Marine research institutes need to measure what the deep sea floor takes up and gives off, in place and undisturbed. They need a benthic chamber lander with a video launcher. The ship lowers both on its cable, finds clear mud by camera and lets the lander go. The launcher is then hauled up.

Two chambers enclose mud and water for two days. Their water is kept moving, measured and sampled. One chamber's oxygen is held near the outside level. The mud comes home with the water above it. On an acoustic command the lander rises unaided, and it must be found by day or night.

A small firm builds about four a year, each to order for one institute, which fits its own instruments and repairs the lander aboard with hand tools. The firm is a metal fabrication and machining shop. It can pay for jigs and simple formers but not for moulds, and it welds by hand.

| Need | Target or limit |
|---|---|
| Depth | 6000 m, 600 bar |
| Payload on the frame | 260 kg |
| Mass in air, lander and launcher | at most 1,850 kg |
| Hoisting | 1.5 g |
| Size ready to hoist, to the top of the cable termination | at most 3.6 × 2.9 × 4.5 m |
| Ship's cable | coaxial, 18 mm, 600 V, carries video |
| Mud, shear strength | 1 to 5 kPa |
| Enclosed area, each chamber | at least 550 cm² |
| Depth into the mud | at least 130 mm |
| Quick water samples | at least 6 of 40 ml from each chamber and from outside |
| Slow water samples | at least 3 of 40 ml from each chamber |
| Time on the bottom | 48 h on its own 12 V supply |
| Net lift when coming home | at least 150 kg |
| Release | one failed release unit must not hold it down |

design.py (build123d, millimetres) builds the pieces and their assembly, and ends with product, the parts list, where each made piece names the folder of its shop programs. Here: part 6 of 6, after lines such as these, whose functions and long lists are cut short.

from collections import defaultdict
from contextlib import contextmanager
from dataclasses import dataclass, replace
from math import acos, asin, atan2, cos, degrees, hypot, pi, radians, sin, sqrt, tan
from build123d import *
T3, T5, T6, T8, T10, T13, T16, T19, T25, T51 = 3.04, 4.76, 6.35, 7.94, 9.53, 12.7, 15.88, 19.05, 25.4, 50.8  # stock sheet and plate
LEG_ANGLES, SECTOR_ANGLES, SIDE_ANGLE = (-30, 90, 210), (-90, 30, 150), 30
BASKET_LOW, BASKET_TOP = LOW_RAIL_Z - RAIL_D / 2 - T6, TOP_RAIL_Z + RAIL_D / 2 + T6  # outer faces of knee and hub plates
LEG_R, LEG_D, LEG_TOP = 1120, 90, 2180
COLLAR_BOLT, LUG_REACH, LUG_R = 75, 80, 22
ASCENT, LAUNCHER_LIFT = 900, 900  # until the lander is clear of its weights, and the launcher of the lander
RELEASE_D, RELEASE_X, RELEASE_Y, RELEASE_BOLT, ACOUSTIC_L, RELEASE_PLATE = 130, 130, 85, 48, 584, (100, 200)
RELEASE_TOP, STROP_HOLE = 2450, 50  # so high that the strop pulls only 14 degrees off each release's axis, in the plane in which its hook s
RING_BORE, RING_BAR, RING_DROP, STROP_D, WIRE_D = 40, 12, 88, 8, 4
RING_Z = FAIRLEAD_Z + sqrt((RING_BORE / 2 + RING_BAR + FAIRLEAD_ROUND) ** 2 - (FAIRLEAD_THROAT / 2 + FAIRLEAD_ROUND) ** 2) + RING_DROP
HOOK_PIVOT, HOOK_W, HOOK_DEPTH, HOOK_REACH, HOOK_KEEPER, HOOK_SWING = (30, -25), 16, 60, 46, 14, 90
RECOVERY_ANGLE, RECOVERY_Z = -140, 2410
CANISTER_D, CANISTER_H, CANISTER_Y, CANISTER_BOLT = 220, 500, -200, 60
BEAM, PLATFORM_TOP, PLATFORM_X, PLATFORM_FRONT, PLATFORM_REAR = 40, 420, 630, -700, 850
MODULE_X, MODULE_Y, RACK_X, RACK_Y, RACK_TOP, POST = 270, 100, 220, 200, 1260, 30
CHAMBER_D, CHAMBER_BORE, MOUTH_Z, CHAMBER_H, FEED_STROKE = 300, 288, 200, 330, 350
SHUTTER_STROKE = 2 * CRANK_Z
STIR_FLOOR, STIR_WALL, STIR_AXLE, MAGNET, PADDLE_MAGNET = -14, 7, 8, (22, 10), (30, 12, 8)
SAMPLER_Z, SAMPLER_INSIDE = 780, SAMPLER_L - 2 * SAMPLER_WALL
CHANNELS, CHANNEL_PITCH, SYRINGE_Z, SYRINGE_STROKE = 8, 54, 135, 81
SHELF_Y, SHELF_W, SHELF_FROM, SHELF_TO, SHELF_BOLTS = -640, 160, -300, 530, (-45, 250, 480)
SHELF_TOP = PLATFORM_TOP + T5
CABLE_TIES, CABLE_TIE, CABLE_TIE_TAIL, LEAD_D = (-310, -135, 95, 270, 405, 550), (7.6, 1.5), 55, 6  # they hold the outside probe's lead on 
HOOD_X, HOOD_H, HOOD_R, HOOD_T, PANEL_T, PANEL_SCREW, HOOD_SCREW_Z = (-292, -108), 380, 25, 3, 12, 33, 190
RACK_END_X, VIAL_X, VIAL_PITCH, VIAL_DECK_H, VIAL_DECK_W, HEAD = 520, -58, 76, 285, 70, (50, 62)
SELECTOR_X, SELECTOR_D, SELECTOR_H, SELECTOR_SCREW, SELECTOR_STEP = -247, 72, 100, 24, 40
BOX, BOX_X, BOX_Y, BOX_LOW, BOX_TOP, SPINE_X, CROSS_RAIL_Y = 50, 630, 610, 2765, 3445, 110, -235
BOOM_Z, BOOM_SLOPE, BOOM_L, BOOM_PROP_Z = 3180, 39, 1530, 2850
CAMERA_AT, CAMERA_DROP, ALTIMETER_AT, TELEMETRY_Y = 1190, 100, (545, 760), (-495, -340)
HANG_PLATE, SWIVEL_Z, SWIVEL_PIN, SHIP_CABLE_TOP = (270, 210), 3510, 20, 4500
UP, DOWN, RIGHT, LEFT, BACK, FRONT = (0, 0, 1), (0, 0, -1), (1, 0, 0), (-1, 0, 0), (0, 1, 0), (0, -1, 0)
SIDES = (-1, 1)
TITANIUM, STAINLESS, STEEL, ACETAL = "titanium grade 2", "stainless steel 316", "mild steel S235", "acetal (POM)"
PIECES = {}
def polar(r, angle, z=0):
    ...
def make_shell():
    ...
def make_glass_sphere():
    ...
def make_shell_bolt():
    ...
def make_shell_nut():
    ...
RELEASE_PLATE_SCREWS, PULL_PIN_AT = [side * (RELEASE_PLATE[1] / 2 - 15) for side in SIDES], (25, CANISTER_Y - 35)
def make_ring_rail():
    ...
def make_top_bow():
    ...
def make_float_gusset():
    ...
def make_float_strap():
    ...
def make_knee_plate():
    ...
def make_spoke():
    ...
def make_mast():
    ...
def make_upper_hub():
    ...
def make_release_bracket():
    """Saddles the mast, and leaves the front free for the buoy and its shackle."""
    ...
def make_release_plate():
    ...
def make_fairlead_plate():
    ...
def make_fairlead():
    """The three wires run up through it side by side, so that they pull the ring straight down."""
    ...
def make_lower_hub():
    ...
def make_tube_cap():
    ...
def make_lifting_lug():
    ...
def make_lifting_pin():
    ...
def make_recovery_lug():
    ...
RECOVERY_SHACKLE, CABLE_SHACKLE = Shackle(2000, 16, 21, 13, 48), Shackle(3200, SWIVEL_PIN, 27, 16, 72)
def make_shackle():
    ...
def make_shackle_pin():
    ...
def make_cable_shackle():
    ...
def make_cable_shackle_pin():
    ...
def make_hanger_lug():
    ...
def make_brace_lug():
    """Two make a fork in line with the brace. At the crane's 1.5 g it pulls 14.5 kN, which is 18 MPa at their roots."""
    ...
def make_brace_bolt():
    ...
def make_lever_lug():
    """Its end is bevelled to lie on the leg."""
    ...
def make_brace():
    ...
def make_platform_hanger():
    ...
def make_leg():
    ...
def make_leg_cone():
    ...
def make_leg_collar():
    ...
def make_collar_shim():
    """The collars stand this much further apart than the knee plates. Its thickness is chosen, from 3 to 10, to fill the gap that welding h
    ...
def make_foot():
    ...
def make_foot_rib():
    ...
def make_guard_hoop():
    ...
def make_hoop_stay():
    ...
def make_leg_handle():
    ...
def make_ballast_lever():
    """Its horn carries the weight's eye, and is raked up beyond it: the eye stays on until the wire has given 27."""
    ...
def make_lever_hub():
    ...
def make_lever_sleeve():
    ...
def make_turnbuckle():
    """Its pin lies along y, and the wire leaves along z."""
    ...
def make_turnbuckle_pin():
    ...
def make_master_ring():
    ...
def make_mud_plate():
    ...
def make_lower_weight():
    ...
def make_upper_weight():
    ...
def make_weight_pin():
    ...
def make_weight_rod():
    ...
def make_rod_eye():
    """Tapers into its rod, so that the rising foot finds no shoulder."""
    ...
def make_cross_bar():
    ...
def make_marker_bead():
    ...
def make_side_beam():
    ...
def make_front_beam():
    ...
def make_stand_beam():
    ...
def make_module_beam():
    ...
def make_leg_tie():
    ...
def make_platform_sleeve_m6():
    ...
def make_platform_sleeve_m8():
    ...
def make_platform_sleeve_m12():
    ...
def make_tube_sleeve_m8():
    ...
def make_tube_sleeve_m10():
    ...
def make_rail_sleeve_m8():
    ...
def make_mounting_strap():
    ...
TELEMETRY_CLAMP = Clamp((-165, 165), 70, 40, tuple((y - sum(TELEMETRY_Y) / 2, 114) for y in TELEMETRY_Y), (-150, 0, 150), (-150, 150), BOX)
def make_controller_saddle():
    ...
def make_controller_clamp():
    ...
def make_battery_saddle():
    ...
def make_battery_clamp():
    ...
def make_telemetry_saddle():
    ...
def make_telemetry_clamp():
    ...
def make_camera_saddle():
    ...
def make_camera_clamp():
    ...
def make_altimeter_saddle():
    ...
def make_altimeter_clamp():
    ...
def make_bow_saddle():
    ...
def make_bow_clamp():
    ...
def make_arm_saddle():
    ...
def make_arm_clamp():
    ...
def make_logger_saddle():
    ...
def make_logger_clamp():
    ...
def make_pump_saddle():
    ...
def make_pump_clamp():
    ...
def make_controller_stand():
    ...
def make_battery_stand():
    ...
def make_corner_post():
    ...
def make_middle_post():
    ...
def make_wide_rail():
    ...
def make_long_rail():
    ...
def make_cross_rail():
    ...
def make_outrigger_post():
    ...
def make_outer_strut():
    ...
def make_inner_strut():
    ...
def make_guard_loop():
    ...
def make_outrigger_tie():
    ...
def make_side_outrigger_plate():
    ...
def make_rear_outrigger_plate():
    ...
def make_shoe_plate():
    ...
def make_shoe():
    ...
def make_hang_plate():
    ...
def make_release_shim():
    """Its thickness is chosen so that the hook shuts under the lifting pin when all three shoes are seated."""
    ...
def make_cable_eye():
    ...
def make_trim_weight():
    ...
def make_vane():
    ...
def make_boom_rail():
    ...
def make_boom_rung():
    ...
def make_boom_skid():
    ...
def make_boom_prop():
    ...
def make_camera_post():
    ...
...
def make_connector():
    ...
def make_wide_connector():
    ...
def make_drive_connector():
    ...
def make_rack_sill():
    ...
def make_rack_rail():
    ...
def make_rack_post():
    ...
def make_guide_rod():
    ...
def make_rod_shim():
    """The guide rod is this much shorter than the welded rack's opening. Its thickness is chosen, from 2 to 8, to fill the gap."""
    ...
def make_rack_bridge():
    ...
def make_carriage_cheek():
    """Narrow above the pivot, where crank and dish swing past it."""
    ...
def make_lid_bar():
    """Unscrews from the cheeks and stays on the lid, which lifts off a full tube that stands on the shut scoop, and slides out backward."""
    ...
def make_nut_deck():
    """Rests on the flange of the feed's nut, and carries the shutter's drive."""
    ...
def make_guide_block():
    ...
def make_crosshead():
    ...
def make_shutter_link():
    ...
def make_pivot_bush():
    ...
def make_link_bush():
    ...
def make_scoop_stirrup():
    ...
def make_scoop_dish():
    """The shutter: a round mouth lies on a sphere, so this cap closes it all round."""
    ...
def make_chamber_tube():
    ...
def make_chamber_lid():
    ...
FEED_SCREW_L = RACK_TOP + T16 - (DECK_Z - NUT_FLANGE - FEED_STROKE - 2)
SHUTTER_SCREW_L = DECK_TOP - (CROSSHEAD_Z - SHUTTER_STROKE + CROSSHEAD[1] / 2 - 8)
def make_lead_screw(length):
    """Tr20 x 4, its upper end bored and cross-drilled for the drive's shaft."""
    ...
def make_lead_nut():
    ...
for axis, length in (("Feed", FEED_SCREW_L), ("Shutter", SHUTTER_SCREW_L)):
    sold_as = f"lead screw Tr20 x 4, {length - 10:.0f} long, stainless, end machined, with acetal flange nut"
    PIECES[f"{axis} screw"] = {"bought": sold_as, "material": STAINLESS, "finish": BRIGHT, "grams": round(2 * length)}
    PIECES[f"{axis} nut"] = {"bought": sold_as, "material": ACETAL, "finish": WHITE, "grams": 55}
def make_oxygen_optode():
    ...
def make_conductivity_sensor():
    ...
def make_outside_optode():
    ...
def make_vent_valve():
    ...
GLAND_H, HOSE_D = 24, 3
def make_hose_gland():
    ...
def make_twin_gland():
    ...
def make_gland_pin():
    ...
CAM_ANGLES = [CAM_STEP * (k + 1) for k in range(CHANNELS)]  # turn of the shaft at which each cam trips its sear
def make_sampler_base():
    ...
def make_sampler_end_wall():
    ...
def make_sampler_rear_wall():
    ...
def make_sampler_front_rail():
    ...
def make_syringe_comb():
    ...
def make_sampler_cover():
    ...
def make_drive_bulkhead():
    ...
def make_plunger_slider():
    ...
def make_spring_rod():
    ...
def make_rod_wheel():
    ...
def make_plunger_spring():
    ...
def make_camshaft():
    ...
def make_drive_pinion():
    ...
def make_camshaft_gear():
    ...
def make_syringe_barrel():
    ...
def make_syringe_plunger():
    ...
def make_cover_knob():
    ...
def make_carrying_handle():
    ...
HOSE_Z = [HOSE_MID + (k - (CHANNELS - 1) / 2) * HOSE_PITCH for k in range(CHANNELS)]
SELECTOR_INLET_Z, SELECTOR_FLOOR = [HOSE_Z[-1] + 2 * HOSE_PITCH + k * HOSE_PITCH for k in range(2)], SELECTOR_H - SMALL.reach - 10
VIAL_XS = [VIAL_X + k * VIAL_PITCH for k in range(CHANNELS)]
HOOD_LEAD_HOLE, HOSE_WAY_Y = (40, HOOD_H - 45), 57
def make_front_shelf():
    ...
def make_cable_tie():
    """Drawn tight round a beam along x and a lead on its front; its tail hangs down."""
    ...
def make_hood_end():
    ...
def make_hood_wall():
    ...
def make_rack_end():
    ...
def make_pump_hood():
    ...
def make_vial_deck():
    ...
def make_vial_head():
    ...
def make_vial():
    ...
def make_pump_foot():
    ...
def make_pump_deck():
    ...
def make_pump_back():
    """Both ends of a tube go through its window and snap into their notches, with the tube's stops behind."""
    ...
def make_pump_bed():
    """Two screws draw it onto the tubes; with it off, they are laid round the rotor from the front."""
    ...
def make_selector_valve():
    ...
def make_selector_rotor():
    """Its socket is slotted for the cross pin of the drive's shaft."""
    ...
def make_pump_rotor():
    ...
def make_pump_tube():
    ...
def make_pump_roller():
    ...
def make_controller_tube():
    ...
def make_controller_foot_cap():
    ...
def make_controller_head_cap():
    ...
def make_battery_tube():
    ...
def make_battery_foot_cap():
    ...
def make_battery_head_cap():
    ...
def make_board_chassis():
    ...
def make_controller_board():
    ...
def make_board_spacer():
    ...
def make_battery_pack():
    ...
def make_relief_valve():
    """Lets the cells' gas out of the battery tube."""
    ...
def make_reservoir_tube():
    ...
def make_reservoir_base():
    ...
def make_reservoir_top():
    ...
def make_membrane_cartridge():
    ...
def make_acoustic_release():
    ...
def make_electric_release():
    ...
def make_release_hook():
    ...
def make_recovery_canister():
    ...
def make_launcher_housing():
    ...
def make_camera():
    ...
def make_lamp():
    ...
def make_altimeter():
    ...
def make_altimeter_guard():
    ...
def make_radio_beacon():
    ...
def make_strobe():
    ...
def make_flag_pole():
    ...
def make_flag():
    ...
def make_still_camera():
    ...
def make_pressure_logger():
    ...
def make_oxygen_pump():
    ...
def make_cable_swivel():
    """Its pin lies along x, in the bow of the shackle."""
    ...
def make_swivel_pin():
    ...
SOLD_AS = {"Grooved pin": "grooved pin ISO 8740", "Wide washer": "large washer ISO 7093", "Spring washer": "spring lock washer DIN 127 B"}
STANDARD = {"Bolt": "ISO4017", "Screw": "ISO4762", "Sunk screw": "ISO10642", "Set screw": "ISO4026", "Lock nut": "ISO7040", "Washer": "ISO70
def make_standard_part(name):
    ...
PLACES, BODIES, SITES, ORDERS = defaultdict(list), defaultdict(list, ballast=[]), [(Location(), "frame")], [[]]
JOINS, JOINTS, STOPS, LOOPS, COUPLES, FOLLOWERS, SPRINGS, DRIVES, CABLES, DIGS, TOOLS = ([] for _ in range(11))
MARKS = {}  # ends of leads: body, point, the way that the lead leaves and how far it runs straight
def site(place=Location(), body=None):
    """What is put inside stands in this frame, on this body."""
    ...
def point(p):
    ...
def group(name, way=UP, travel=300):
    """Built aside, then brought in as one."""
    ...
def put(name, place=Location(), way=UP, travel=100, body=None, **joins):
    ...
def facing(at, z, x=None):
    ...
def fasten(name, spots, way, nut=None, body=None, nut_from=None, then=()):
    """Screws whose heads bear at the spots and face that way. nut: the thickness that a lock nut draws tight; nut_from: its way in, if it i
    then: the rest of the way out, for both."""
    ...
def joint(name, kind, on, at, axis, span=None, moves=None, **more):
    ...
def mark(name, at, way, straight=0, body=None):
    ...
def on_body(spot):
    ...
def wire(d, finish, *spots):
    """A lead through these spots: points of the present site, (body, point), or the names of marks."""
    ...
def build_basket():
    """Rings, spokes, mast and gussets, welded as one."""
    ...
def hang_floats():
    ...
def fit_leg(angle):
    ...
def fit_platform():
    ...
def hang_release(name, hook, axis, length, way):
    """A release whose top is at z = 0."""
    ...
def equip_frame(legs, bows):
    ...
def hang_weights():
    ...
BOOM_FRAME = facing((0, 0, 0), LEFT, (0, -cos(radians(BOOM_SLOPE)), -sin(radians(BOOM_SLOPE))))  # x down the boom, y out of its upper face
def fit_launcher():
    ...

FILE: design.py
def hang_releases():
    for n, side in enumerate(SIDES, 1):
        with site(Pos(side * RELEASE_X, RELEASE_Y, RELEASE_TOP) * Rot(0, 0, -90 * side)):  # each hook points at the ring
            with group("release", UP, ACOUSTIC_L + 100):
                hang_release("Acoustic release", "Ballast hook", f"release {n}", ACOUSTIC_L, None)
                put("Release plate")
                fasten("Bolt M12x30", [(0, k * RELEASE_BOLT, T10) for k in SIDES], UP)
            fasten("Screw M6x20", [(0, y, T10) for y in RELEASE_PLATE_SCREWS], UP)
    put("Recovery canister", Pos(0, CANISTER_Y, BASKET_LOW + T6), UP, 600)
    fasten("Screw M8x20", [(side * CANISTER_BOLT, CANISTER_Y, BASKET_LOW) for side in SIDES], DOWN)
    mark("pull pin", (*PULL_PIN_AT, BASKET_LOW + T6), DOWN, 15)
    mark("recovery line", (-50, CANISTER_Y + 60, BASKET_LOW + T6 + CANISTER_H), UP, 60)
    with site(Rot(0, 0, RECOVERY_ANGLE) * Pos(LUG_REACH, 0, RECOVERY_Z), "shackle"):
        put("Shackle", way=RIGHT)
        put("Shackle pin", facing((0, 0, 0), BACK), BACK, 60)
        joint("shackle", "hinge", "frame", (0, 0, 0), BACK, slack=True)
        bow = Vector(0, 0, -RECOVERY_SHACKLE.length - RECOVERY_SHACKLE.bar / 2)
        eye = [bow + Vector(x, 0, z) for x, z in ((0, -60), (13, -10), (10, 8), (0, 13), (-10, 8), (-13, -10), (-4, -60))]
        wire(12, ROPE, "recovery line", bow + Vector(25, 70, -165), *eye)


def hang_ring():
    """The ring hangs by its top bar in a strop of 8 mm HMPE braid, which gives under 1 mm, with a soft eye on each hook.
    Whichever hook opens, its eye slides off, the strop runs through the ring, and the ring falls onto the fairlead."""
    with site(Pos(0, RELEASE_Y, RING_Z)):
        link = put("Master ring", facing((0, 0, 0), RIGHT, UP), polar(1, 60), LEG_R, "ring")
        tongue, top_bar = RELEASE_TOP - ACOUSTIC_L - HOOK_DEPTH - 7 - RING_Z, Vector(0, 0, (RING_BORE + RING_BAR) / 2)
        bight = [top_bar + Vector(u, 0, v) for u, v, _ in [polar((RING_BAR + STROP_D) / 2 + 0.3, angle) for angle in (194, 232, 270, 308, 346)]]
        ends = []
        for side, body, foot in zip(SIDES, ("ring", "frame"), (bight[0], bight[-1])):
            hook = Vector(side * (RELEASE_X - HOOK_REACH + HOOK_KEEPER + STROP_D / 2), 0, tongue)  # the eye lies against the keeper
            toward = (foot - hook).normalized()
            turn = [hook + toward * u + Vector(0, v, 0) for u, v, _ in [polar(15, angle) for angle in range(90, 271, 45)]]
            ends.append([(body, spot) for spot in (hook + toward * 70, *turn, hook + toward * 70, foot - toward * 40)])
        wire(STROP_D, ROPE, *ends[0], *[("ring", spot) for spot in bight], *ends[1][::-1])
        joint("ring", "cord", "frame", (0, 0, tongue), DOWN, (0, RING_DROP), after={"release 1": HOOK_SWING})
    STOPS.append({"joint": "ring", "at": RING_DROP, "between": [link, "Fairlead-1"]})


def lay_out():
    bows = build_basket()
    hang_floats()
    hang_releases()
    legs = [fit_leg(angle) for angle in LEG_ANGLES]
    fit_platform()
    equip_frame(legs, bows)
    hang_weights()
    fit_launcher()
    lay_leads()


# ---------------------------------------------------------------- leads and hoses, tied along the frame
LEAD, HOSE, ROPE = "black rubber", "#e6e2d6 plastic", "#c9ccd0 plastic"


def beside(route, step):
    """The same way, moved over for the next lead of a bundle."""
    return [(body, Vector(at) + step) for body, at in map(on_body, route)]


def off(name, distance, side=(0, 0, 0)):
    """A spot that far out from a lead's end, and moved to one side."""
    body, at, way, _ = MARKS[name]
    return body, (SITES[-1][0].inverse() * Pos(Vector(at) + Vector(way) * distance)).position + Vector(side)


def cross_over(s, lane):
    """Down from the other side's controller, along the stand beam and up to the controller on side s."""
    rail, shift = PLATFORM_TOP + 16, Vector(0, lane * (LEAD_D + 0.5), 0)
    down = ((554, -450, 995), (594, -440, 900), (599, -435, 540), (604, -362, rail + 30), (520, -281, rail))
    return [Vector(*at) + shift for at in (*[(-s * x, y, z) for x, y, z in down], (0, -281, rail), *[(s * x, y, z) for x, y, z in down[::-1]])]


def wire_module(n, s):
    """s: +1 where the module's outer side is +x."""
    carriage = f"carriage {n}"
    trunk = [(s * 200, -490, 1040), (s * 190, -300, 1090)]
    across = [at - Vector(s * MODULE_X, MODULE_Y, 0) for at in cross_over(s, n - 1)]
    loop = [*trunk, (s * 183, -205, 1060), (s * 178, -170, 900), (s * 165, -130, 840), (carriage, (s * 138, -78, 1040))]  # hangs slack over the whole feed
    for k, (plug, end, *route) in enumerate((
            ("motors", "shutter", (s * 115, -20, 1110), (s * 102, 90, 1160), (s * 100, 112, 1215), (s * 68, 120, 1380), (s * 60, 120, 1515), (s * 25, 120, 1545)),
            ("motors", "stirrer", (s * 90, -70, 1075), (s * 30, -70, 900), (0, -62, 805), (0, -26, 793)),
            ("sensors", "Oxygen optode", (s * 80, -95, 1075), (-40, -95, 900), off(f"Oxygen optode {n}", 60)[1]),
            ("sensors", "Conductivity sensor", (s * 90, -105, 1075), (55, -105, 900), off(f"Conductivity sensor {n}", 60)[1]))):
        source = [f"motors {3 - n}", *across] if end == "shutter" else [f"{plug} {n}"]  # the other controller can still open the scoop if this one dies
        wire(LEAD_D, LEAD, *source, *beside(loop, Vector(-s * 6.5 * k, 0, 0)), *[(carriage, spot) for spot in route], f"{end} {n}")
    wire(LEAD_D, LEAD, f"motors {n}", *beside(trunk, Vector(s * 6.5, 0, 0)), (s * 195, -215, 1200), (s * 110, -75, 1320), (s * 78, -25, 1510), (s * 62, -15, 1595), (s * 25, -6, 1611), f"feed {n}")
    down = [(s * 150, -410, 950), (s * 120, -405, 560)] if MARKS[f"sampler exit {n}"][1][2] < SAMPLER_Z else [trunk[0]]
    wire(LEAD_D, LEAD, f"motors {n}", (s * 170, -470, 1000), *down, off(f"sampler exit {n}", -45, (s * 10, -45, 0)), off(f"sampler exit {n}", 0), f"sampler {n}")
    outer, inner = ("left gland", "right gland")[::-s]
    for k in range(CHANNELS):
        luer, shift = f"luer {n}.{k}", Vector(0, HOSE_D * (k % 3), HOSE_D * (k // 3))
        route = [(carriage, (s * 90, -50, 700)), (carriage, (s * 135, -115, 880)), (s * 215, -120, 800), (s * 290, -150, 720), (s * 318, -250, 740)]
        wire(HOSE_D, HOSE, f"{outer} {n}.{k}", *beside(route, shift), off(luer, 45, (0, 30, 0)), luer)
    return inner, [(carriage, (-s * 90, -50, 700)), (carriage, (-s * 125, -120, 880)), (-s * 175, -150, 720)]


def wire_pumps(n, s, gland, loop):
    """One line from each chamber goes to the selector, and four from there through the pump to the vials; the second chamber also has the oxygen system's loop."""
    with site(Pos(s * MODULE_X, MODULE_Y, 0)):
        loop = [(body, point(at)) for body, at in map(on_body, [*loop, (-s * 178, -215, 620)])]
        back = [(f"carriage {n}", point(at)) for at in ((-12, 98, 598), (-45, 82, 612), (-85, 25, 640))]
    lane, z = SHELF_Y + HOSE_WAY_Y, SHELF_TOP + SELECTOR_INLET_Z[n - 1]
    wire(HOSE_D, HOSE, f"{gland} {n}.0", *loop, (s * 75, -330, 560), (20, -530, z), (-60, lane + 4, z), (HOOD_X[1], lane, z), off(f"selector inlet {n}", 26, (28, 0, 0)), f"selector inlet {n}")
    for k in range((n - 1) * CHANNELS // 2, n * CHANNELS // 2):
        x, z, top = VIAL_XS[k], SHELF_TOP + HOSE_Z[k], SHELF_TOP + VIAL_DECK_H + PANEL_T + HEAD[1]
        wire(HOSE_D, HOSE, f"selector outlet {k}", off(f"inlet {k}", 20, (-22, 0, 0)), f"inlet {k}")
        mark("vial", (x, SHELF_Y - 6, top - 185), UP, 190)  # it fills from the bottom
        wire(HOSE_D, HOSE, f"outlet {k}", off(f"outlet {k}", 15, (15, 0, 0)), (HOOD_X[1] + 12, lane, z), (x - 22, SHELF_Y + 22, z + 8), (x, SHELF_Y - 22, 550), (x, SHELF_Y - 48, 630), (x, SHELF_Y - 48, top),
             (x, SHELF_Y - 27, top + 28), "vial")
        mark("overflow", (x, SHELF_Y + 6, top - 30), UP, 35)  # the water in this long tail keeps sea and air from the sample, and lets the pressure through
        wire(HOSE_D, HOSE, "overflow", (x, SHELF_Y + 27, top + 28), (x, SHELF_Y + 48, top), (x, SHELF_Y + 48, 530))
    if n == 2:
        between = beside([*loop[:-1], (15, 0, 640), (0, 100, 620), (0, 380, 620)], Vector(0, 0, HOSE_D))
        wire(HOSE_D, HOSE, f"{gland} {n}.1", *between, (-200, 450, 630), (-375, 560, 490), "oxygen pump in")
        wire(HOSE_D, HOSE, "oxygen pump out", (-360, 580, 490), (-230, 455, 650), (250, 460, 800), (400, 590, 930), "membrane in")
        wire(HOSE_D, HOSE, f"inlet gland {n}.1", *back, *beside(between, Vector(0, 0, HOSE_D)), (270, 450, 800), (425, 585, 935), "membrane out")


def wire_platform():
    rail = PLATFORM_TOP + 16
    for n, s in enumerate(SIDES, 1):
        with site(Pos(s * MODULE_X, MODULE_Y, 0)):
            gland, loop = wire_module(n, s)
        wire_pumps(n, s, gland, loop)
        across = [(-590, -400, rail + 10), (-520, -290, rail), (0, -290, rail), (520, -290, rail), (595, -370, rail + 30)] if s > 0 else []
        wire(9, LEAD, f"battery {n}", off(f"battery {n}", 60, (55, -10, 0)), (-715, -740, 1020), (-705, -720, 560), (-640, -640, rail + 12), *across,
             (s * 590, -440, 540), (s * 585, -440, 900), (s * 545, -435, 985), f"supply {n}")
    beam = [(560, -420, 990), (600, -410, 880), (610, -380, 520), (PLATFORM_X, -280, rail), (PLATFORM_X, -180, rail), (PLATFORM_X, 720, rail)]
    wire(LEAD_D, LEAD, "motors 2", *beam, (570, 800, rail + 10), (330, 795, 480), off("sampler exit 3", -40, (0, 15, 0)), off("sampler exit 3", 0), "sampler 3")
    wire(LEAD_D, LEAD, "motors 2", *beside(beam, Vector(LEAD_D + 0.5, 0, 0)), (610, 860, rail), (520, 890, rail), (-230, 890, rail), (-310, 1050, 452), "oxygen pump")
    wire(LEAD_D, LEAD, "sensors 2", *beside([*beam[:-1], (PLATFORM_X, 430, rail)], Vector(-LEAD_D - 0.5, 0, 0)), (622, 500, rail + 12), (615, 590, 560), (610, 620, 930), off("reservoir optode", 55, (45, 0, 0)), "reservoir optode")
    hole = Vector(HOOD_X[0], SHELF_Y + HOOD_LEAD_HOLE[0], SHELF_TOP + HOOD_LEAD_HOLE[1])
    entry = [(-420, -500, 990), (-360, -580, 800), hole + Vector(-22, 0, 0), hole + Vector(14, 0, 0)]
    wire(LEAD_D, LEAD, "motors 1", *beside(entry, Vector(0, 0, 5)), off("pump", 24, (-30, 14, 0)), "pump")
    wire(LEAD_D, LEAD, "motors 1", *beside(entry, Vector(0, 0, -3)), off("selector", 26, (-6, 22, 0)), "selector")
    wire(LEAD_D, LEAD, "motors 1", *cross_over(1, 2), "motors 2")  # brings each board the other feed's pulses
    tied = [(x, PLATFORM_FRONT - (BEAM + LEAD_D) / 2 - 0.2, PLATFORM_TOP - BEAM / 2) for x in (CABLE_TIES[0] - 40, *CABLE_TIES, CABLE_TIES[-1] + 30)]
    wire(LEAD_D, LEAD, "sensors 1", (-470, -520, 980), (-440, -620, 800), (-420, -715, 520), (-395, -726, 425), *tied, (620, -728, 430), (628, -705, 490), "outside optode")


def wire_launcher():
    z = BOX_LOW + BOX + TELEMETRY_CLAMP.depth
    wire(18, "#a08468 steel", "termination", ("swivel", (0, 0, SHIP_CABLE_TOP)))
    wire(12, LEAD, "swivel", (0, -150, 3715), (0, -235, 3600), (0, -185, 3400), (-40, -200, 3100), (-300, -240, z + 40), (-580, -235, z), (-640, -290, z), "Power tube left")
    wire(9, LEAD, "Power tube left", (-625, sum(TELEMETRY_Y) / 2, z), "Telemetry tube left")
    wire(9, LEAD, "Power tube right", (630, -300, z + 10), (560, -240, z + 30), (200, -225, z + 60), (30, -175, 3120), "launcher hook")
    with site(Pos(0, -BOX_Y - BOX / 2, BOOM_Z) * BOOM_FRAME):
        boom = [point((at, -8, 45)) for at in (330, 650, 880)]
    front = [(630, -440, z + 60), (520, -530, z + 72), (200, -540, z + 90), (45, -565, z + 95), (-30, -740, 2980)]
    for k, (source, end) in enumerate((("Power", "left lamp"), ("Telemetry", "camera"), ("Power", "right lamp"))):
        under = [(0.2 * MARKS[end][1][0], -1385, 2510), off(end, 55, (-0.3 * MARKS[end][1][0], 25, 0))] if "lamp" in end else [off(end, 65, (-10, 40, 0))]
        wire(8, LEAD, f"{source} tube right", *beside([*front, *boom], Vector(8.5 * k, 0, 0)), *under, end)
    wire(8, LEAD, "Telemetry tube right", (625, -490, z + 45), *beside(front[1:-1], Vector(0, 0, 9)), (40, -700, 3010), (45, -790, 3090), off("altimeter", 45, (0, 0, -10)), "altimeter")


def lay_leads():
    wire_platform()
    with site(body="launcher"):
        wire_launcher()

def placed(name, piece=None):
    """All copies of a piece; a standard part is known by its name."""
    if piece is None:
        kind, _, size = name.rpartition(" ")
        look = {"material": "rubber NBR", "finish": "black rubber"} if kind == "O-ring" else {"material": STAINLESS, "finish": "steel"}
        piece = make_standard_part(name)
        PIECES[name] = {"bought": f"{(STANDARD | SOLD_AS)[kind]} {size}", **look, **({"grams": round(0.008 * piece.volume, 1)} if kind in SOLD_AS else {})}
    return [place * piece for place in PLACES[name]]


def both(name, value):
    return {f"{name} {n}": value for n in (1, 2)}


if __name__ == "__main__":
    lay_out()
    shell, hook, connector, housing, still_camera = make_shell(), make_release_hook(), make_connector(), make_launcher_housing(), make_still_camera()
    assembly = Compound(children=[
        *placed("Mast", make_mast()),  # Mast
        *placed("Lower hub", make_lower_hub()),  # Lower hub
        *placed("Upper hub", make_upper_hub()),  # Upper hub
        *placed("Fairlead plate", make_fairlead_plate()),  # Fairlead plate
        *placed("Fairlead", make_fairlead()),  # Fairlead
        *placed("Recovery lug", make_recovery_lug()),  # Recovery lug
        *placed("Release bracket", make_release_bracket()),  # Release bracket
        *placed("Tube cap", make_tube_cap()),  # Tube cap
        *placed("Lifting lug", make_lifting_lug()),  # Lifting lug
        *placed("Brace lug", make_brace_lug()),  # Brace lug
        *placed("Hanger lug", make_hanger_lug()),  # Hanger lug
        *placed("Spoke", make_spoke()),  # Spoke
        *placed("Knee plate", make_knee_plate()),  # Knee plate
        *placed("Ring rail", make_ring_rail()),  # Ring rail
        *placed("Float strap", make_float_strap()),  # Float strap
        *placed("Float gusset", make_float_gusset()),  # Float gusset
        *placed("Top bow", make_top_bow()),  # Top bow
        *placed("Orange shell", shell),  # Orange shell
        *placed("Glass sphere", make_glass_sphere()),  # Glass sphere
        *placed("Black shell", shell),  # Black shell
        *placed("Red shell", shell),  # Red shell
        *placed("Shell bolt", make_shell_bolt()),  # Shell bolt
        *placed("Shell nut", make_shell_nut()),  # Shell nut
        *placed("Acoustic release", make_acoustic_release()),  # Acoustic release
        *placed("Ballast hook", hook),  # Ballast hook
        *placed("Release plate", make_release_plate()),  # Release plate
        *placed("Recovery canister", make_recovery_canister()),  # Recovery canister
        *placed("Shackle", make_shackle()),  # Shackle
        *placed("Shackle pin", make_shackle_pin()),  # Shackle pin
        *placed("Leg", make_leg()),  # Leg
        *placed("Leg collar", make_leg_collar()),  # Leg collar
        *placed("Collar shim", make_collar_shim()),  # Collar shim
        *placed("Guard hoop", make_guard_hoop()),  # Guard hoop
        *placed("Leg cone", make_leg_cone()),  # Leg cone
        *placed("Foot", make_foot()),  # Foot
        *placed("Foot rib", make_foot_rib()),  # Foot rib
        *placed("Hoop stay", make_hoop_stay()),  # Hoop stay
        *placed("Leg handle", make_leg_handle()),  # Leg handle
        *placed("Lever lug", make_lever_lug()),  # Lever lug
        *placed("Battery stand", make_battery_stand()),  # Battery stand
        *placed("Side beam", make_side_beam()),  # Side beam
        *placed("Front beam", make_front_beam()),  # Front beam
        *placed("Stand beam", make_stand_beam()),  # Stand beam
        *placed("Module beam", make_module_beam()),  # Module beam
        *placed("Platform sleeve M8", make_platform_sleeve_m8()),  # Platform sleeve M8
        *placed("Platform sleeve M6", make_platform_sleeve_m6()),  # Platform sleeve M6
        *placed("Leg tie", make_leg_tie()),  # Leg tie
        *placed("Platform sleeve M12", make_platform_sleeve_m12()),  # Platform sleeve M12
        *placed("Controller stand", make_controller_stand()),  # Controller stand
        *placed("Cable tie", make_cable_tie()),  # Cable tie
        *placed("Carriage cheek", make_carriage_cheek()),  # Carriage cheek
        *placed("Lid bar", make_lid_bar()),  # Lid bar
        *placed("Nut deck", make_nut_deck()),  # Nut deck
        *placed("Guide block", make_guide_block()),  # Guide block
        *placed("Crosshead", make_crosshead()),  # Crosshead
        *placed("Shutter nut", make_lead_nut()),  # Shutter nut
        *placed("Shutter screw", make_lead_screw(SHUTTER_SCREW_L)),  # Shutter screw
        *placed("Large gear motor", make_gear_motor(LARGE)),  # Large gear motor
        *placed("Large motor shaft", make_motor_shaft(LARGE)),  # Large motor shaft
        *placed("Large motor plate", make_large_motor_plate()),  # Large motor plate
        *placed("Large bearing spacer", make_large_bearing_spacer()),  # Large bearing spacer
        *placed("Large output shaft", make_large_output_shaft()),  # Large output shaft
        *placed("Large bearing inner ring", make_taper_cone()),  # Large bearing inner ring
        *placed("Large bearing outer ring", make_taper_cup()),  # Large bearing outer ring
        *placed("Large drive nose", make_large_drive_nose()),  # Large drive nose
        *placed("Large shaft seal", make_shaft_seal(LARGE)),  # Large shaft seal
        *placed("Large back-up ring", make_back_up_ring(LARGE)),  # Large back-up ring
        *placed("Large drive can", make_large_drive_can()),  # Large drive can
        *placed("Drive connector", make_drive_connector()),  # Drive connector
        *placed("Connector", connector),  # Connector
        *placed("Chamber lid", make_chamber_lid()),  # Chamber lid
        *placed("Small gear motor", make_gear_motor(SMALL)),  # Small gear motor
        *placed("Small motor shaft", make_motor_shaft(SMALL)),  # Small motor shaft
        *placed("Small motor plate", make_small_motor_plate()),  # Small motor plate
        *placed("Magnet carrier", make_magnet_carrier()),  # Magnet carrier
        *placed("Drive magnet", make_drive_magnet()),  # Drive magnet
        *placed("Stirrer nose", make_stirrer_nose()),  # Stirrer nose
        *placed("Small drive can", make_small_drive_can()),  # Small drive can
        *placed("Paddle hub", make_paddle_hub()),  # Paddle hub
        *placed("Paddle magnet", make_paddle_magnet()),  # Paddle magnet
        *placed("Paddle arm", make_paddle_arm()),  # Paddle arm
        *placed("Paddle circlip", make_circlip(STIR_AXLE)),  # Paddle circlip
        *placed("Oxygen optode", make_oxygen_optode()),  # Oxygen optode
        *placed("Conductivity sensor", make_conductivity_sensor()),  # Conductivity sensor
        *placed("Vent valve", make_vent_valve()),  # Vent valve
        *placed("Hose gland", make_hose_gland()),  # Hose gland
        *placed("Twin gland", make_twin_gland()),  # Twin gland
        *placed("Gland pin", make_gland_pin()),  # Gland pin
        *placed("Chamber tube", make_chamber_tube()),  # Chamber tube
        *placed("Scoop stirrup", make_scoop_stirrup()),  # Scoop stirrup
        *placed("Scoop dish", make_scoop_dish()),  # Scoop dish
        *placed("Pivot bush", make_pivot_bush()),  # Pivot bush
        *placed("Link bush", make_link_bush()),  # Link bush
        *placed("Shutter link", make_shutter_link()),  # Shutter link
        *placed("Guide rod", make_guide_rod()),  # Guide rod
        *placed("Rod shim", make_rod_shim()),  # Rod shim
        *placed("Rack sill", make_rack_sill()),  # Rack sill
        *placed("Rack post", make_rack_post()),  # Rack post
        *placed("Rack rail", make_rack_rail()),  # Rack rail
        *placed("Tube sleeve M8", make_tube_sleeve_m8()),  # Tube sleeve M8
        *placed("Tube sleeve M10", make_tube_sleeve_m10()),  # Tube sleeve M10
        *placed("Feed nut", make_lead_nut()),  # Feed nut
        *placed("Rack bridge", make_rack_bridge()),  # Rack bridge
        *placed("Feed screw", make_lead_screw(FEED_SCREW_L)),  # Feed screw
        *placed("Sampler base", make_sampler_base()),  # Sampler base
        *placed("Small bearing spacer", make_small_bearing_spacer()),  # Small bearing spacer
        *placed("Small output shaft", make_small_output_shaft()),  # Small output shaft
        *placed("Small bearing inner ring", make_bearing_ring(SMALL, True)),  # Small bearing inner ring
        *placed("Small bearing outer ring", make_bearing_ring(SMALL, False)),  # Small bearing outer ring
        *placed("Small circlip", make_circlip(SMALL.bearing[0])),  # Small circlip
        *placed("Small drive nose", make_small_drive_nose()),  # Small drive nose
        *placed("Small shaft seal", make_shaft_seal(SMALL)),  # Small shaft seal
        *placed("Small back-up ring", make_back_up_ring(SMALL)),  # Small back-up ring
        *placed("Drive bulkhead", make_drive_bulkhead()),  # Drive bulkhead
        *placed("Drive pinion", make_drive_pinion()),  # Drive pinion
        *placed("Camshaft", make_camshaft()),  # Camshaft
        *placed("Camshaft gear", make_camshaft_gear()),  # Camshaft gear
        *placed("Sampler front rail", make_sampler_front_rail()),  # Sampler front rail
        *placed("Sampler rear wall", make_sampler_rear_wall()),  # Sampler rear wall
        *placed("Plunger slider", make_plunger_slider()),  # Plunger slider
        *placed("Plunger spring", make_plunger_spring()),  # Plunger spring
        *placed("Spring rod", make_spring_rod()),  # Spring rod
        *placed("Rod wheel", make_rod_wheel()),  # Rod wheel
        *placed("Syringe comb", make_syringe_comb()),  # Syringe comb
        *placed("Sampler end wall", make_sampler_end_wall()),  # Sampler end wall
        *placed("Carrying handle", make_carrying_handle()),  # Carrying handle
        *placed("Mounting strap", make_mounting_strap()),  # Mounting strap
        *placed("Syringe barrel", make_syringe_barrel()),  # Syringe barrel
        *placed("Syringe plunger", make_syringe_plunger()),  # Syringe plunger
        *placed("Sampler cover", make_sampler_cover()),  # Sampler cover
        *placed("Cover knob", make_cover_knob()),  # Cover knob
        *placed("Reservoir base", make_reservoir_base()),  # Reservoir base
        *placed("Reservoir tube", make_reservoir_tube()),  # Reservoir tube
        *placed("Reservoir top", make_reservoir_top()),  # Reservoir top
        *placed("Membrane cartridge", make_membrane_cartridge()),  # Membrane cartridge
        *placed("Pump saddle", make_pump_saddle()),  # Pump saddle
        *placed("Oxygen pump", make_oxygen_pump()),  # Oxygen pump
        *placed("Pump clamp", make_pump_clamp()),  # Pump clamp
        *placed("Controller saddle", make_controller_saddle()),  # Controller saddle
        *placed("Controller tube", make_controller_tube()),  # Controller tube
        *placed("Controller foot cap", make_controller_foot_cap()),  # Controller foot cap
        *placed("Controller head cap", make_controller_head_cap()),  # Controller head cap
        *placed("Arming plug", connector),  # Arming plug
        *placed("Wide connector", make_wide_connector()),  # Wide connector
        *placed("Board chassis", make_board_chassis()),  # Board chassis
        *placed("Board spacer", make_board_spacer()),  # Board spacer
        *placed("Controller board", make_controller_board()),  # Controller board
        *placed("Controller clamp", make_controller_clamp()),  # Controller clamp
        *placed("Front shelf", make_front_shelf()),  # Front shelf
        *placed("Pump foot", make_pump_foot()),  # Pump foot
        *placed("Pump back", make_pump_back()),  # Pump back
        *placed("Pump deck", make_pump_deck()),  # Pump deck
        *placed("Pump bed", make_pump_bed()),  # Pump bed
        *placed("Pump rotor", make_pump_rotor()),  # Pump rotor
        *placed("Pump roller", make_pump_roller()),  # Pump roller
        *placed("Pump tube", make_pump_tube()),  # Pump tube
        *placed("Selector valve", make_selector_valve()),  # Selector valve
        *placed("Selector rotor", make_selector_rotor()),  # Selector rotor
        *placed("Hood end", make_hood_end()),  # Hood end
        *placed("Hood wall", make_hood_wall()),  # Hood wall
        *placed("Vial deck", make_vial_deck()),  # Vial deck
        *placed("Vial head", make_vial_head()),  # Vial head
        *placed("Vial", make_vial()),  # Vial
        *placed("Rack end", make_rack_end()),  # Rack end
        *placed("Pump hood", make_pump_hood()),  # Pump hood
        *placed("Outside optode", make_outside_optode()),  # Outside optode
        *placed("Platform hanger", make_platform_hanger()),  # Platform hanger
        *placed("Brace", make_brace()),  # Brace
        *placed("Brace bolt", make_brace_bolt()),  # Brace bolt
        *placed("Battery saddle", make_battery_saddle()),  # Battery saddle
        *placed("Battery tube", make_battery_tube()),  # Battery tube
        *placed("Battery foot cap", make_battery_foot_cap()),  # Battery foot cap
        *placed("Battery pack", make_battery_pack()),  # Battery pack
        *placed("Battery head cap", make_battery_head_cap()),  # Battery head cap
        *placed("Relief valve", make_relief_valve()),  # Relief valve
        *placed("Battery clamp", make_battery_clamp()),  # Battery clamp
        *placed("Arm saddle", make_arm_saddle()),  # Arm saddle
        *placed("Flash", still_camera),  # Flash
        *placed("Still camera", still_camera),  # Still camera
        *placed("Arm clamp", make_arm_clamp()),  # Arm clamp
        *placed("Logger saddle", make_logger_saddle()),  # Logger saddle
        *placed("Pressure logger", make_pressure_logger()),  # Pressure logger
        *placed("Logger clamp", make_logger_clamp()),  # Logger clamp
        *placed("Bow saddle", make_bow_saddle()),  # Bow saddle
        *placed("Radio beacon", make_radio_beacon()),  # Radio beacon
        *placed("Strobe", make_strobe()),  # Strobe
        *placed("Bow clamp", make_bow_clamp()),  # Bow clamp
        *placed("Flag pole", make_flag_pole()),  # Flag pole
        *placed("Flag", make_flag()),  # Flag
        *placed("Mud plate", make_mud_plate()),  # Mud plate
        *placed("Lower weight", make_lower_weight()),  # Lower weight
        *placed("Upper weight", make_upper_weight()),  # Upper weight
        *placed("Weight pin", make_weight_pin()),  # Weight pin
        *placed("Weight rod", make_weight_rod()),  # Weight rod
        *placed("Rod eye", make_rod_eye()),  # Rod eye
        *placed("Cross bar", make_cross_bar()),  # Cross bar
        *placed("Marker bead", make_marker_bead()),  # Marker bead
        *placed("Ballast lever", make_ballast_lever()),  # Ballast lever
        *placed("Lever hub", make_lever_hub()),  # Lever hub
        *placed("Lever sleeve", make_lever_sleeve()),  # Lever sleeve
        *placed("Master ring", make_master_ring()),  # Master ring
        *placed("Turnbuckle", make_turnbuckle()),  # Turnbuckle
        *placed("Turnbuckle pin", make_turnbuckle_pin()),  # Turnbuckle pin
        *placed("Corner post", make_corner_post()),  # Corner post
        *placed("Wide rail", make_wide_rail()),  # Wide rail
        *placed("Long rail", make_long_rail()),  # Long rail
        *placed("Middle post", make_middle_post()),  # Middle post
        *placed("Rail sleeve M8", make_rail_sleeve_m8()),  # Rail sleeve M8
        *placed("Cross rail", make_cross_rail()),  # Cross rail
        *placed("Vane", make_vane()),  # Vane
        *placed("Hang plate", make_hang_plate()),  # Hang plate
        *placed("Cable eye", make_cable_eye()),  # Cable eye
        *placed("Fin arm", make_fin_arm()),  # Fin arm
        *placed("Side outrigger plate", make_side_outrigger_plate()),  # Side outrigger plate
        *placed("Outrigger post", make_outrigger_post()),  # Outrigger post
        *placed("Inner strut", make_inner_strut()),  # Inner strut
        *placed("Outer strut", make_outer_strut()),  # Outer strut
        *placed("Shoe plate", make_shoe_plate()),  # Shoe plate
        *placed("Guard loop", make_guard_loop()),  # Guard loop
        *placed("Rear outrigger plate", make_rear_outrigger_plate()),  # Rear outrigger plate
        *placed("Outrigger tie", make_outrigger_tie()),  # Outrigger tie
        *placed("Boom rail", make_boom_rail()),  # Boom rail
        *placed("Boom prop", make_boom_prop()),  # Boom prop
        *placed("Camera post", make_camera_post()),  # Camera post
        *placed("Boom rung", make_boom_rung()),  # Boom rung
        *placed("Shoe", make_shoe()),  # Shoe
        *placed("Trim weight", make_trim_weight()),  # Trim weight
        *placed("Boom skid", make_boom_skid()),  # Boom skid
        *placed("Fin", make_fin()),  # Fin
        *placed("Telemetry saddle", make_telemetry_saddle()),  # Telemetry saddle
        *placed("Power tube", housing),  # Power tube
        *placed("Telemetry tube", housing),  # Telemetry tube
        *placed("Telemetry clamp", make_telemetry_clamp()),  # Telemetry clamp
        *placed("Release shim", make_release_shim()),  # Release shim
        *placed("Electric release", make_electric_release()),  # Electric release
        *placed("Launcher hook", hook),  # Launcher hook
        *placed("Cable shackle", make_cable_shackle()),  # Cable shackle
        *placed("Cable shackle pin", make_cable_shackle_pin()),  # Cable shackle pin
        *placed("Cable swivel", make_cable_swivel()),  # Cable swivel
        *placed("Swivel pin", make_swivel_pin()),  # Swivel pin
        *placed("Camera saddle", make_camera_saddle()),  # Camera saddle
        *placed("Lamp", make_lamp()),  # Lamp
        *placed("Camera", make_camera()),  # Camera
        *placed("Camera clamp", make_camera_clamp()),  # Camera clamp
        *placed("Altimeter saddle", make_altimeter_saddle()),  # Altimeter saddle
        *placed("Altimeter", make_altimeter()),  # Altimeter
        *placed("Altimeter guard", make_altimeter_guard()),  # Altimeter guard
        *placed("Altimeter clamp", make_altimeter_clamp()),  # Altimeter clamp
        *placed("Lifting pin", make_lifting_pin()),  # Lifting pin
        *placed("Bolt M6x20"),  # Bolt M6x20
        *placed("Bolt M6x55"),  # Bolt M6x55
        *placed("Bolt M8x25"),  # Bolt M8x25
        *placed("Bolt M8x55"),  # Bolt M8x55
        *placed("Bolt M8x60"),  # Bolt M8x60
        *placed("Bolt M8x70"),  # Bolt M8x70
        *placed("Bolt M8x90"),  # Bolt M8x90
        *placed("Bolt M10x60"),  # Bolt M10x60
        *placed("Bolt M10x70"),  # Bolt M10x70
        *placed("Bolt M10x110"),  # Bolt M10x110
        *placed("Bolt M12x30"),  # Bolt M12x30
        *placed("Bolt M12x35"),  # Bolt M12x35
        *placed("Bolt M12x40"),  # Bolt M12x40
        *placed("Bolt M12x65"),  # Bolt M12x65
        *placed("Dowel 2x10"),  # Dowel 2x10
        *placed("Dowel 3x10"),  # Dowel 3x10
        *placed("Grooved pin 2x10"),  # Grooved pin 2x10
        *placed("Grooved pin 3x20"),  # Grooved pin 3x20
        *placed("Grooved pin 4x14"),  # Grooved pin 4x14
        *placed("Grooved pin 4x36"),  # Grooved pin 4x36
        *placed("Grooved pin 4x70"),  # Grooved pin 4x70
        *placed("Grooved pin 5x20"),  # Grooved pin 5x20
        *placed("Grooved pin 6x65"),  # Grooved pin 6x65
        *placed("Lock nut M6"),  # Lock nut M6
        *placed("Lock nut M8"),  # Lock nut M8
        *placed("Lock nut M10"),  # Lock nut M10
        *placed("Lock nut M12"),  # Lock nut M12
        *placed("O-ring 18x3"),  # O-ring 18x3
        *placed("O-ring 34x2"),  # O-ring 34x2
        *placed("O-ring 44x2"),  # O-ring 44x2
        *placed("O-ring 53x3"),  # O-ring 53x3
        *placed("O-ring 83x3"),  # O-ring 83x3
        *placed("O-ring 111x3"),  # O-ring 111x3
        *placed("O-ring 284x4"),  # O-ring 284x4
        *placed("Screw M3x12"),  # Screw M3x12
        *placed("Screw M4x10"),  # Screw M4x10
        *placed("Screw M4x12"),  # Screw M4x12
        *placed("Screw M4x16"),  # Screw M4x16
        *placed("Screw M5x16"),  # Screw M5x16
        *placed("Screw M5x20"),  # Screw M5x20
        *placed("Screw M5x25"),  # Screw M5x25
        *placed("Screw M5x30"),  # Screw M5x30
        *placed("Screw M5x35"),  # Screw M5x35
        *placed("Screw M6x16"),  # Screw M6x16
        *placed("Screw M6x20"),  # Screw M6x20
        *placed("Screw M6x25"),  # Screw M6x25
        *placed("Screw M6x30"),  # Screw M6x30
        *placed("Screw M6x50"),  # Screw M6x50
        *placed("Screw M6x60"),  # Screw M6x60
        *placed("Screw M6x70"),  # Screw M6x70
        *placed("Screw M8x20"),  # Screw M8x20
        *placed("Screw M8x25"),  # Screw M8x25
        *placed("Screw M8x30"),  # Screw M8x30
        *placed("Screw M8x35"),  # Screw M8x35
        *placed("Screw M8x80"),  # Screw M8x80
        *placed("Screw M8x90"),  # Screw M8x90
        *placed("Screw M8x100"),  # Screw M8x100
        *placed("Screw M8x120"),  # Screw M8x120
        *placed("Set screw M4x8"),  # Set screw M4x8
        *placed("Set screw M5x12"),  # Set screw M5x12
        *placed("Spring washer M8"),  # Spring washer M8
        *placed("Sunk screw M3x10"),  # Sunk screw M3x10
        *placed("Sunk screw M4x12"),  # Sunk screw M4x12
        *placed("Washer M8"),  # Washer M8
        *placed("Wide washer M6"),  # Wide washer M6
        *placed("Wide washer M8"),  # Wide washer M8
        *placed("Wide washer M12"),  # Wide washer M12
    ])

    product = {
        "name": "Benthic chamber lander with video launcher",
        "yearly": 4,
        "pieces": PIECES, "bodies": BODIES, "joins": JOINS, "joints": JOINTS, "stops": STOPS, "loops": LOOPS, "couples": COUPLES, "followers": FOLLOWERS,
        "springs": SPRINGS, "drives": DRIVES, "tools": TOOLS, "order": ORDERS[0], "digs": DIGS,
        "carries": [{"on": [f"Module beam-{n}" for n in (1, 2, 3)], "newtons": 2550}],  # the frame's payload of 260 kg
        # Lander rail: 12 V 10 A from the fused 60 Ah pack, by leads "battery 1" and "battery 2" to each controller, through its 8 A fuse and its arming plug (the stop: with both pulled, all drives are dead; one alone leaves a live screw in each chamber).
        # Logic rail: 5 V 0.1 A from the regulator on each board, for processor and clock.
        # Port "arming": on deck a service lead with its own switch takes the plug's place; its RS-232 sets clock and schedule, reads the log and jogs the drives.
        # Lead "motors", 20 of 21 ways: two 4 A transistor bridges a board for its chamber's feed and the other chamber's shutter (2 A each), and four DRV8871 (0.3 A each) for stirrer and sampler, on the first board also
        # for peristaltic pump and selector, on the second for oxygen pump and outside sampler. The screws lock themselves.
        # A shunt reads each screw's force as the current over what it draws when running free. The feed stops at 1.2 kN on its way down, before a foot can lift: 5 kPa mud takes 0.95 kN,
        # and in stiffer ground the depth that was reached is logged. On its way up it stops at 5 kN, and the shutter at 3 kN. The schedule moves one screw at a time.
        # Once a feed is down, it is backed off until its push is gone. If it stops short on its way up, the other board opens that chamber's scoop again.
        # The same lead takes 5 V to each gear motor's Hall sensor, and its pulse, one a motor turn, to an input of its own (the stirrer's is not read; a lead between both plugs brings each board the other feed's pulses too): 189 pulses a millimetre
        # of feed or shutter, 120 a sampler's step, 80 a step of the selector. Each axis is zeroed against its stop, with all other motors off.
        # Lead "sensors", 8 ways: 12 V 0.1 A and RS-232 to the chamber's oxygen optode and conductivity sensor; on the first board also to the outside probe,
        # on the second to the reservoir's optode. The second board thus reads the chamber whose oxygen its pump holds.
        # Acoustic releases, beacon, strobe, still camera, flash and logger have their own cells; a lead of two ways lets the camera fire the flash.
        # Launcher rail: 24 V 10 A from the power tube, fed by the ship's cable through the swivel, to both lamps (2.5 A each), the hook (1 A) and the telemetry tube,
        # which serves camera and altimeter. No lead crosses from launcher to lander.
        # Leads that share a plug are the branches of one moulded harness, and are drawn singly from the plug on
        "cables": CABLES,
        "show": [
            {"move": {"launcher hook": HOOK_SWING}, "seconds": 0.4},
            {"move": {"launcher": LAUNCHER_LIFT}, "seconds": 0.8},
            {"move": {"feed 1": FEED_STROKE}, "seconds": 0.6},  # one after the other: both at once would lift the rear foot
            {"move": {"feed 2": FEED_STROKE}, "seconds": 0.6},
            {"move": {**both("stirrer", 720), "pump": 720, "selector": CHANNELS * SELECTOR_STEP, **{f"sampler {n}": CAM_ANGLES[-1] for n in (1, 2, 3)}}, "seconds": 1.6, "steady": True},
            {"move": {"shutter 1": SHUTTER_STROKE}, "seconds": 0.5},
            {"move": {"shutter 2": SHUTTER_STROKE}, "seconds": 0.5},
            {"move": {"feed 1": 0}, "seconds": 0.5},
            {"move": {"feed 2": 0}, "seconds": 0.5},
            {"move": {"release 1": HOOK_SWING}, "seconds": 0.3},
            {"move": {"ring": RING_DROP}, "seconds": 0.3},
            {"move": {"ascent": ASCENT, "rear weight": ASCENT, "release 2": HOOK_SWING}, "seconds": 0.6},
        ],
        "spec": {"grams": 1560000, "volts": 12},
    }
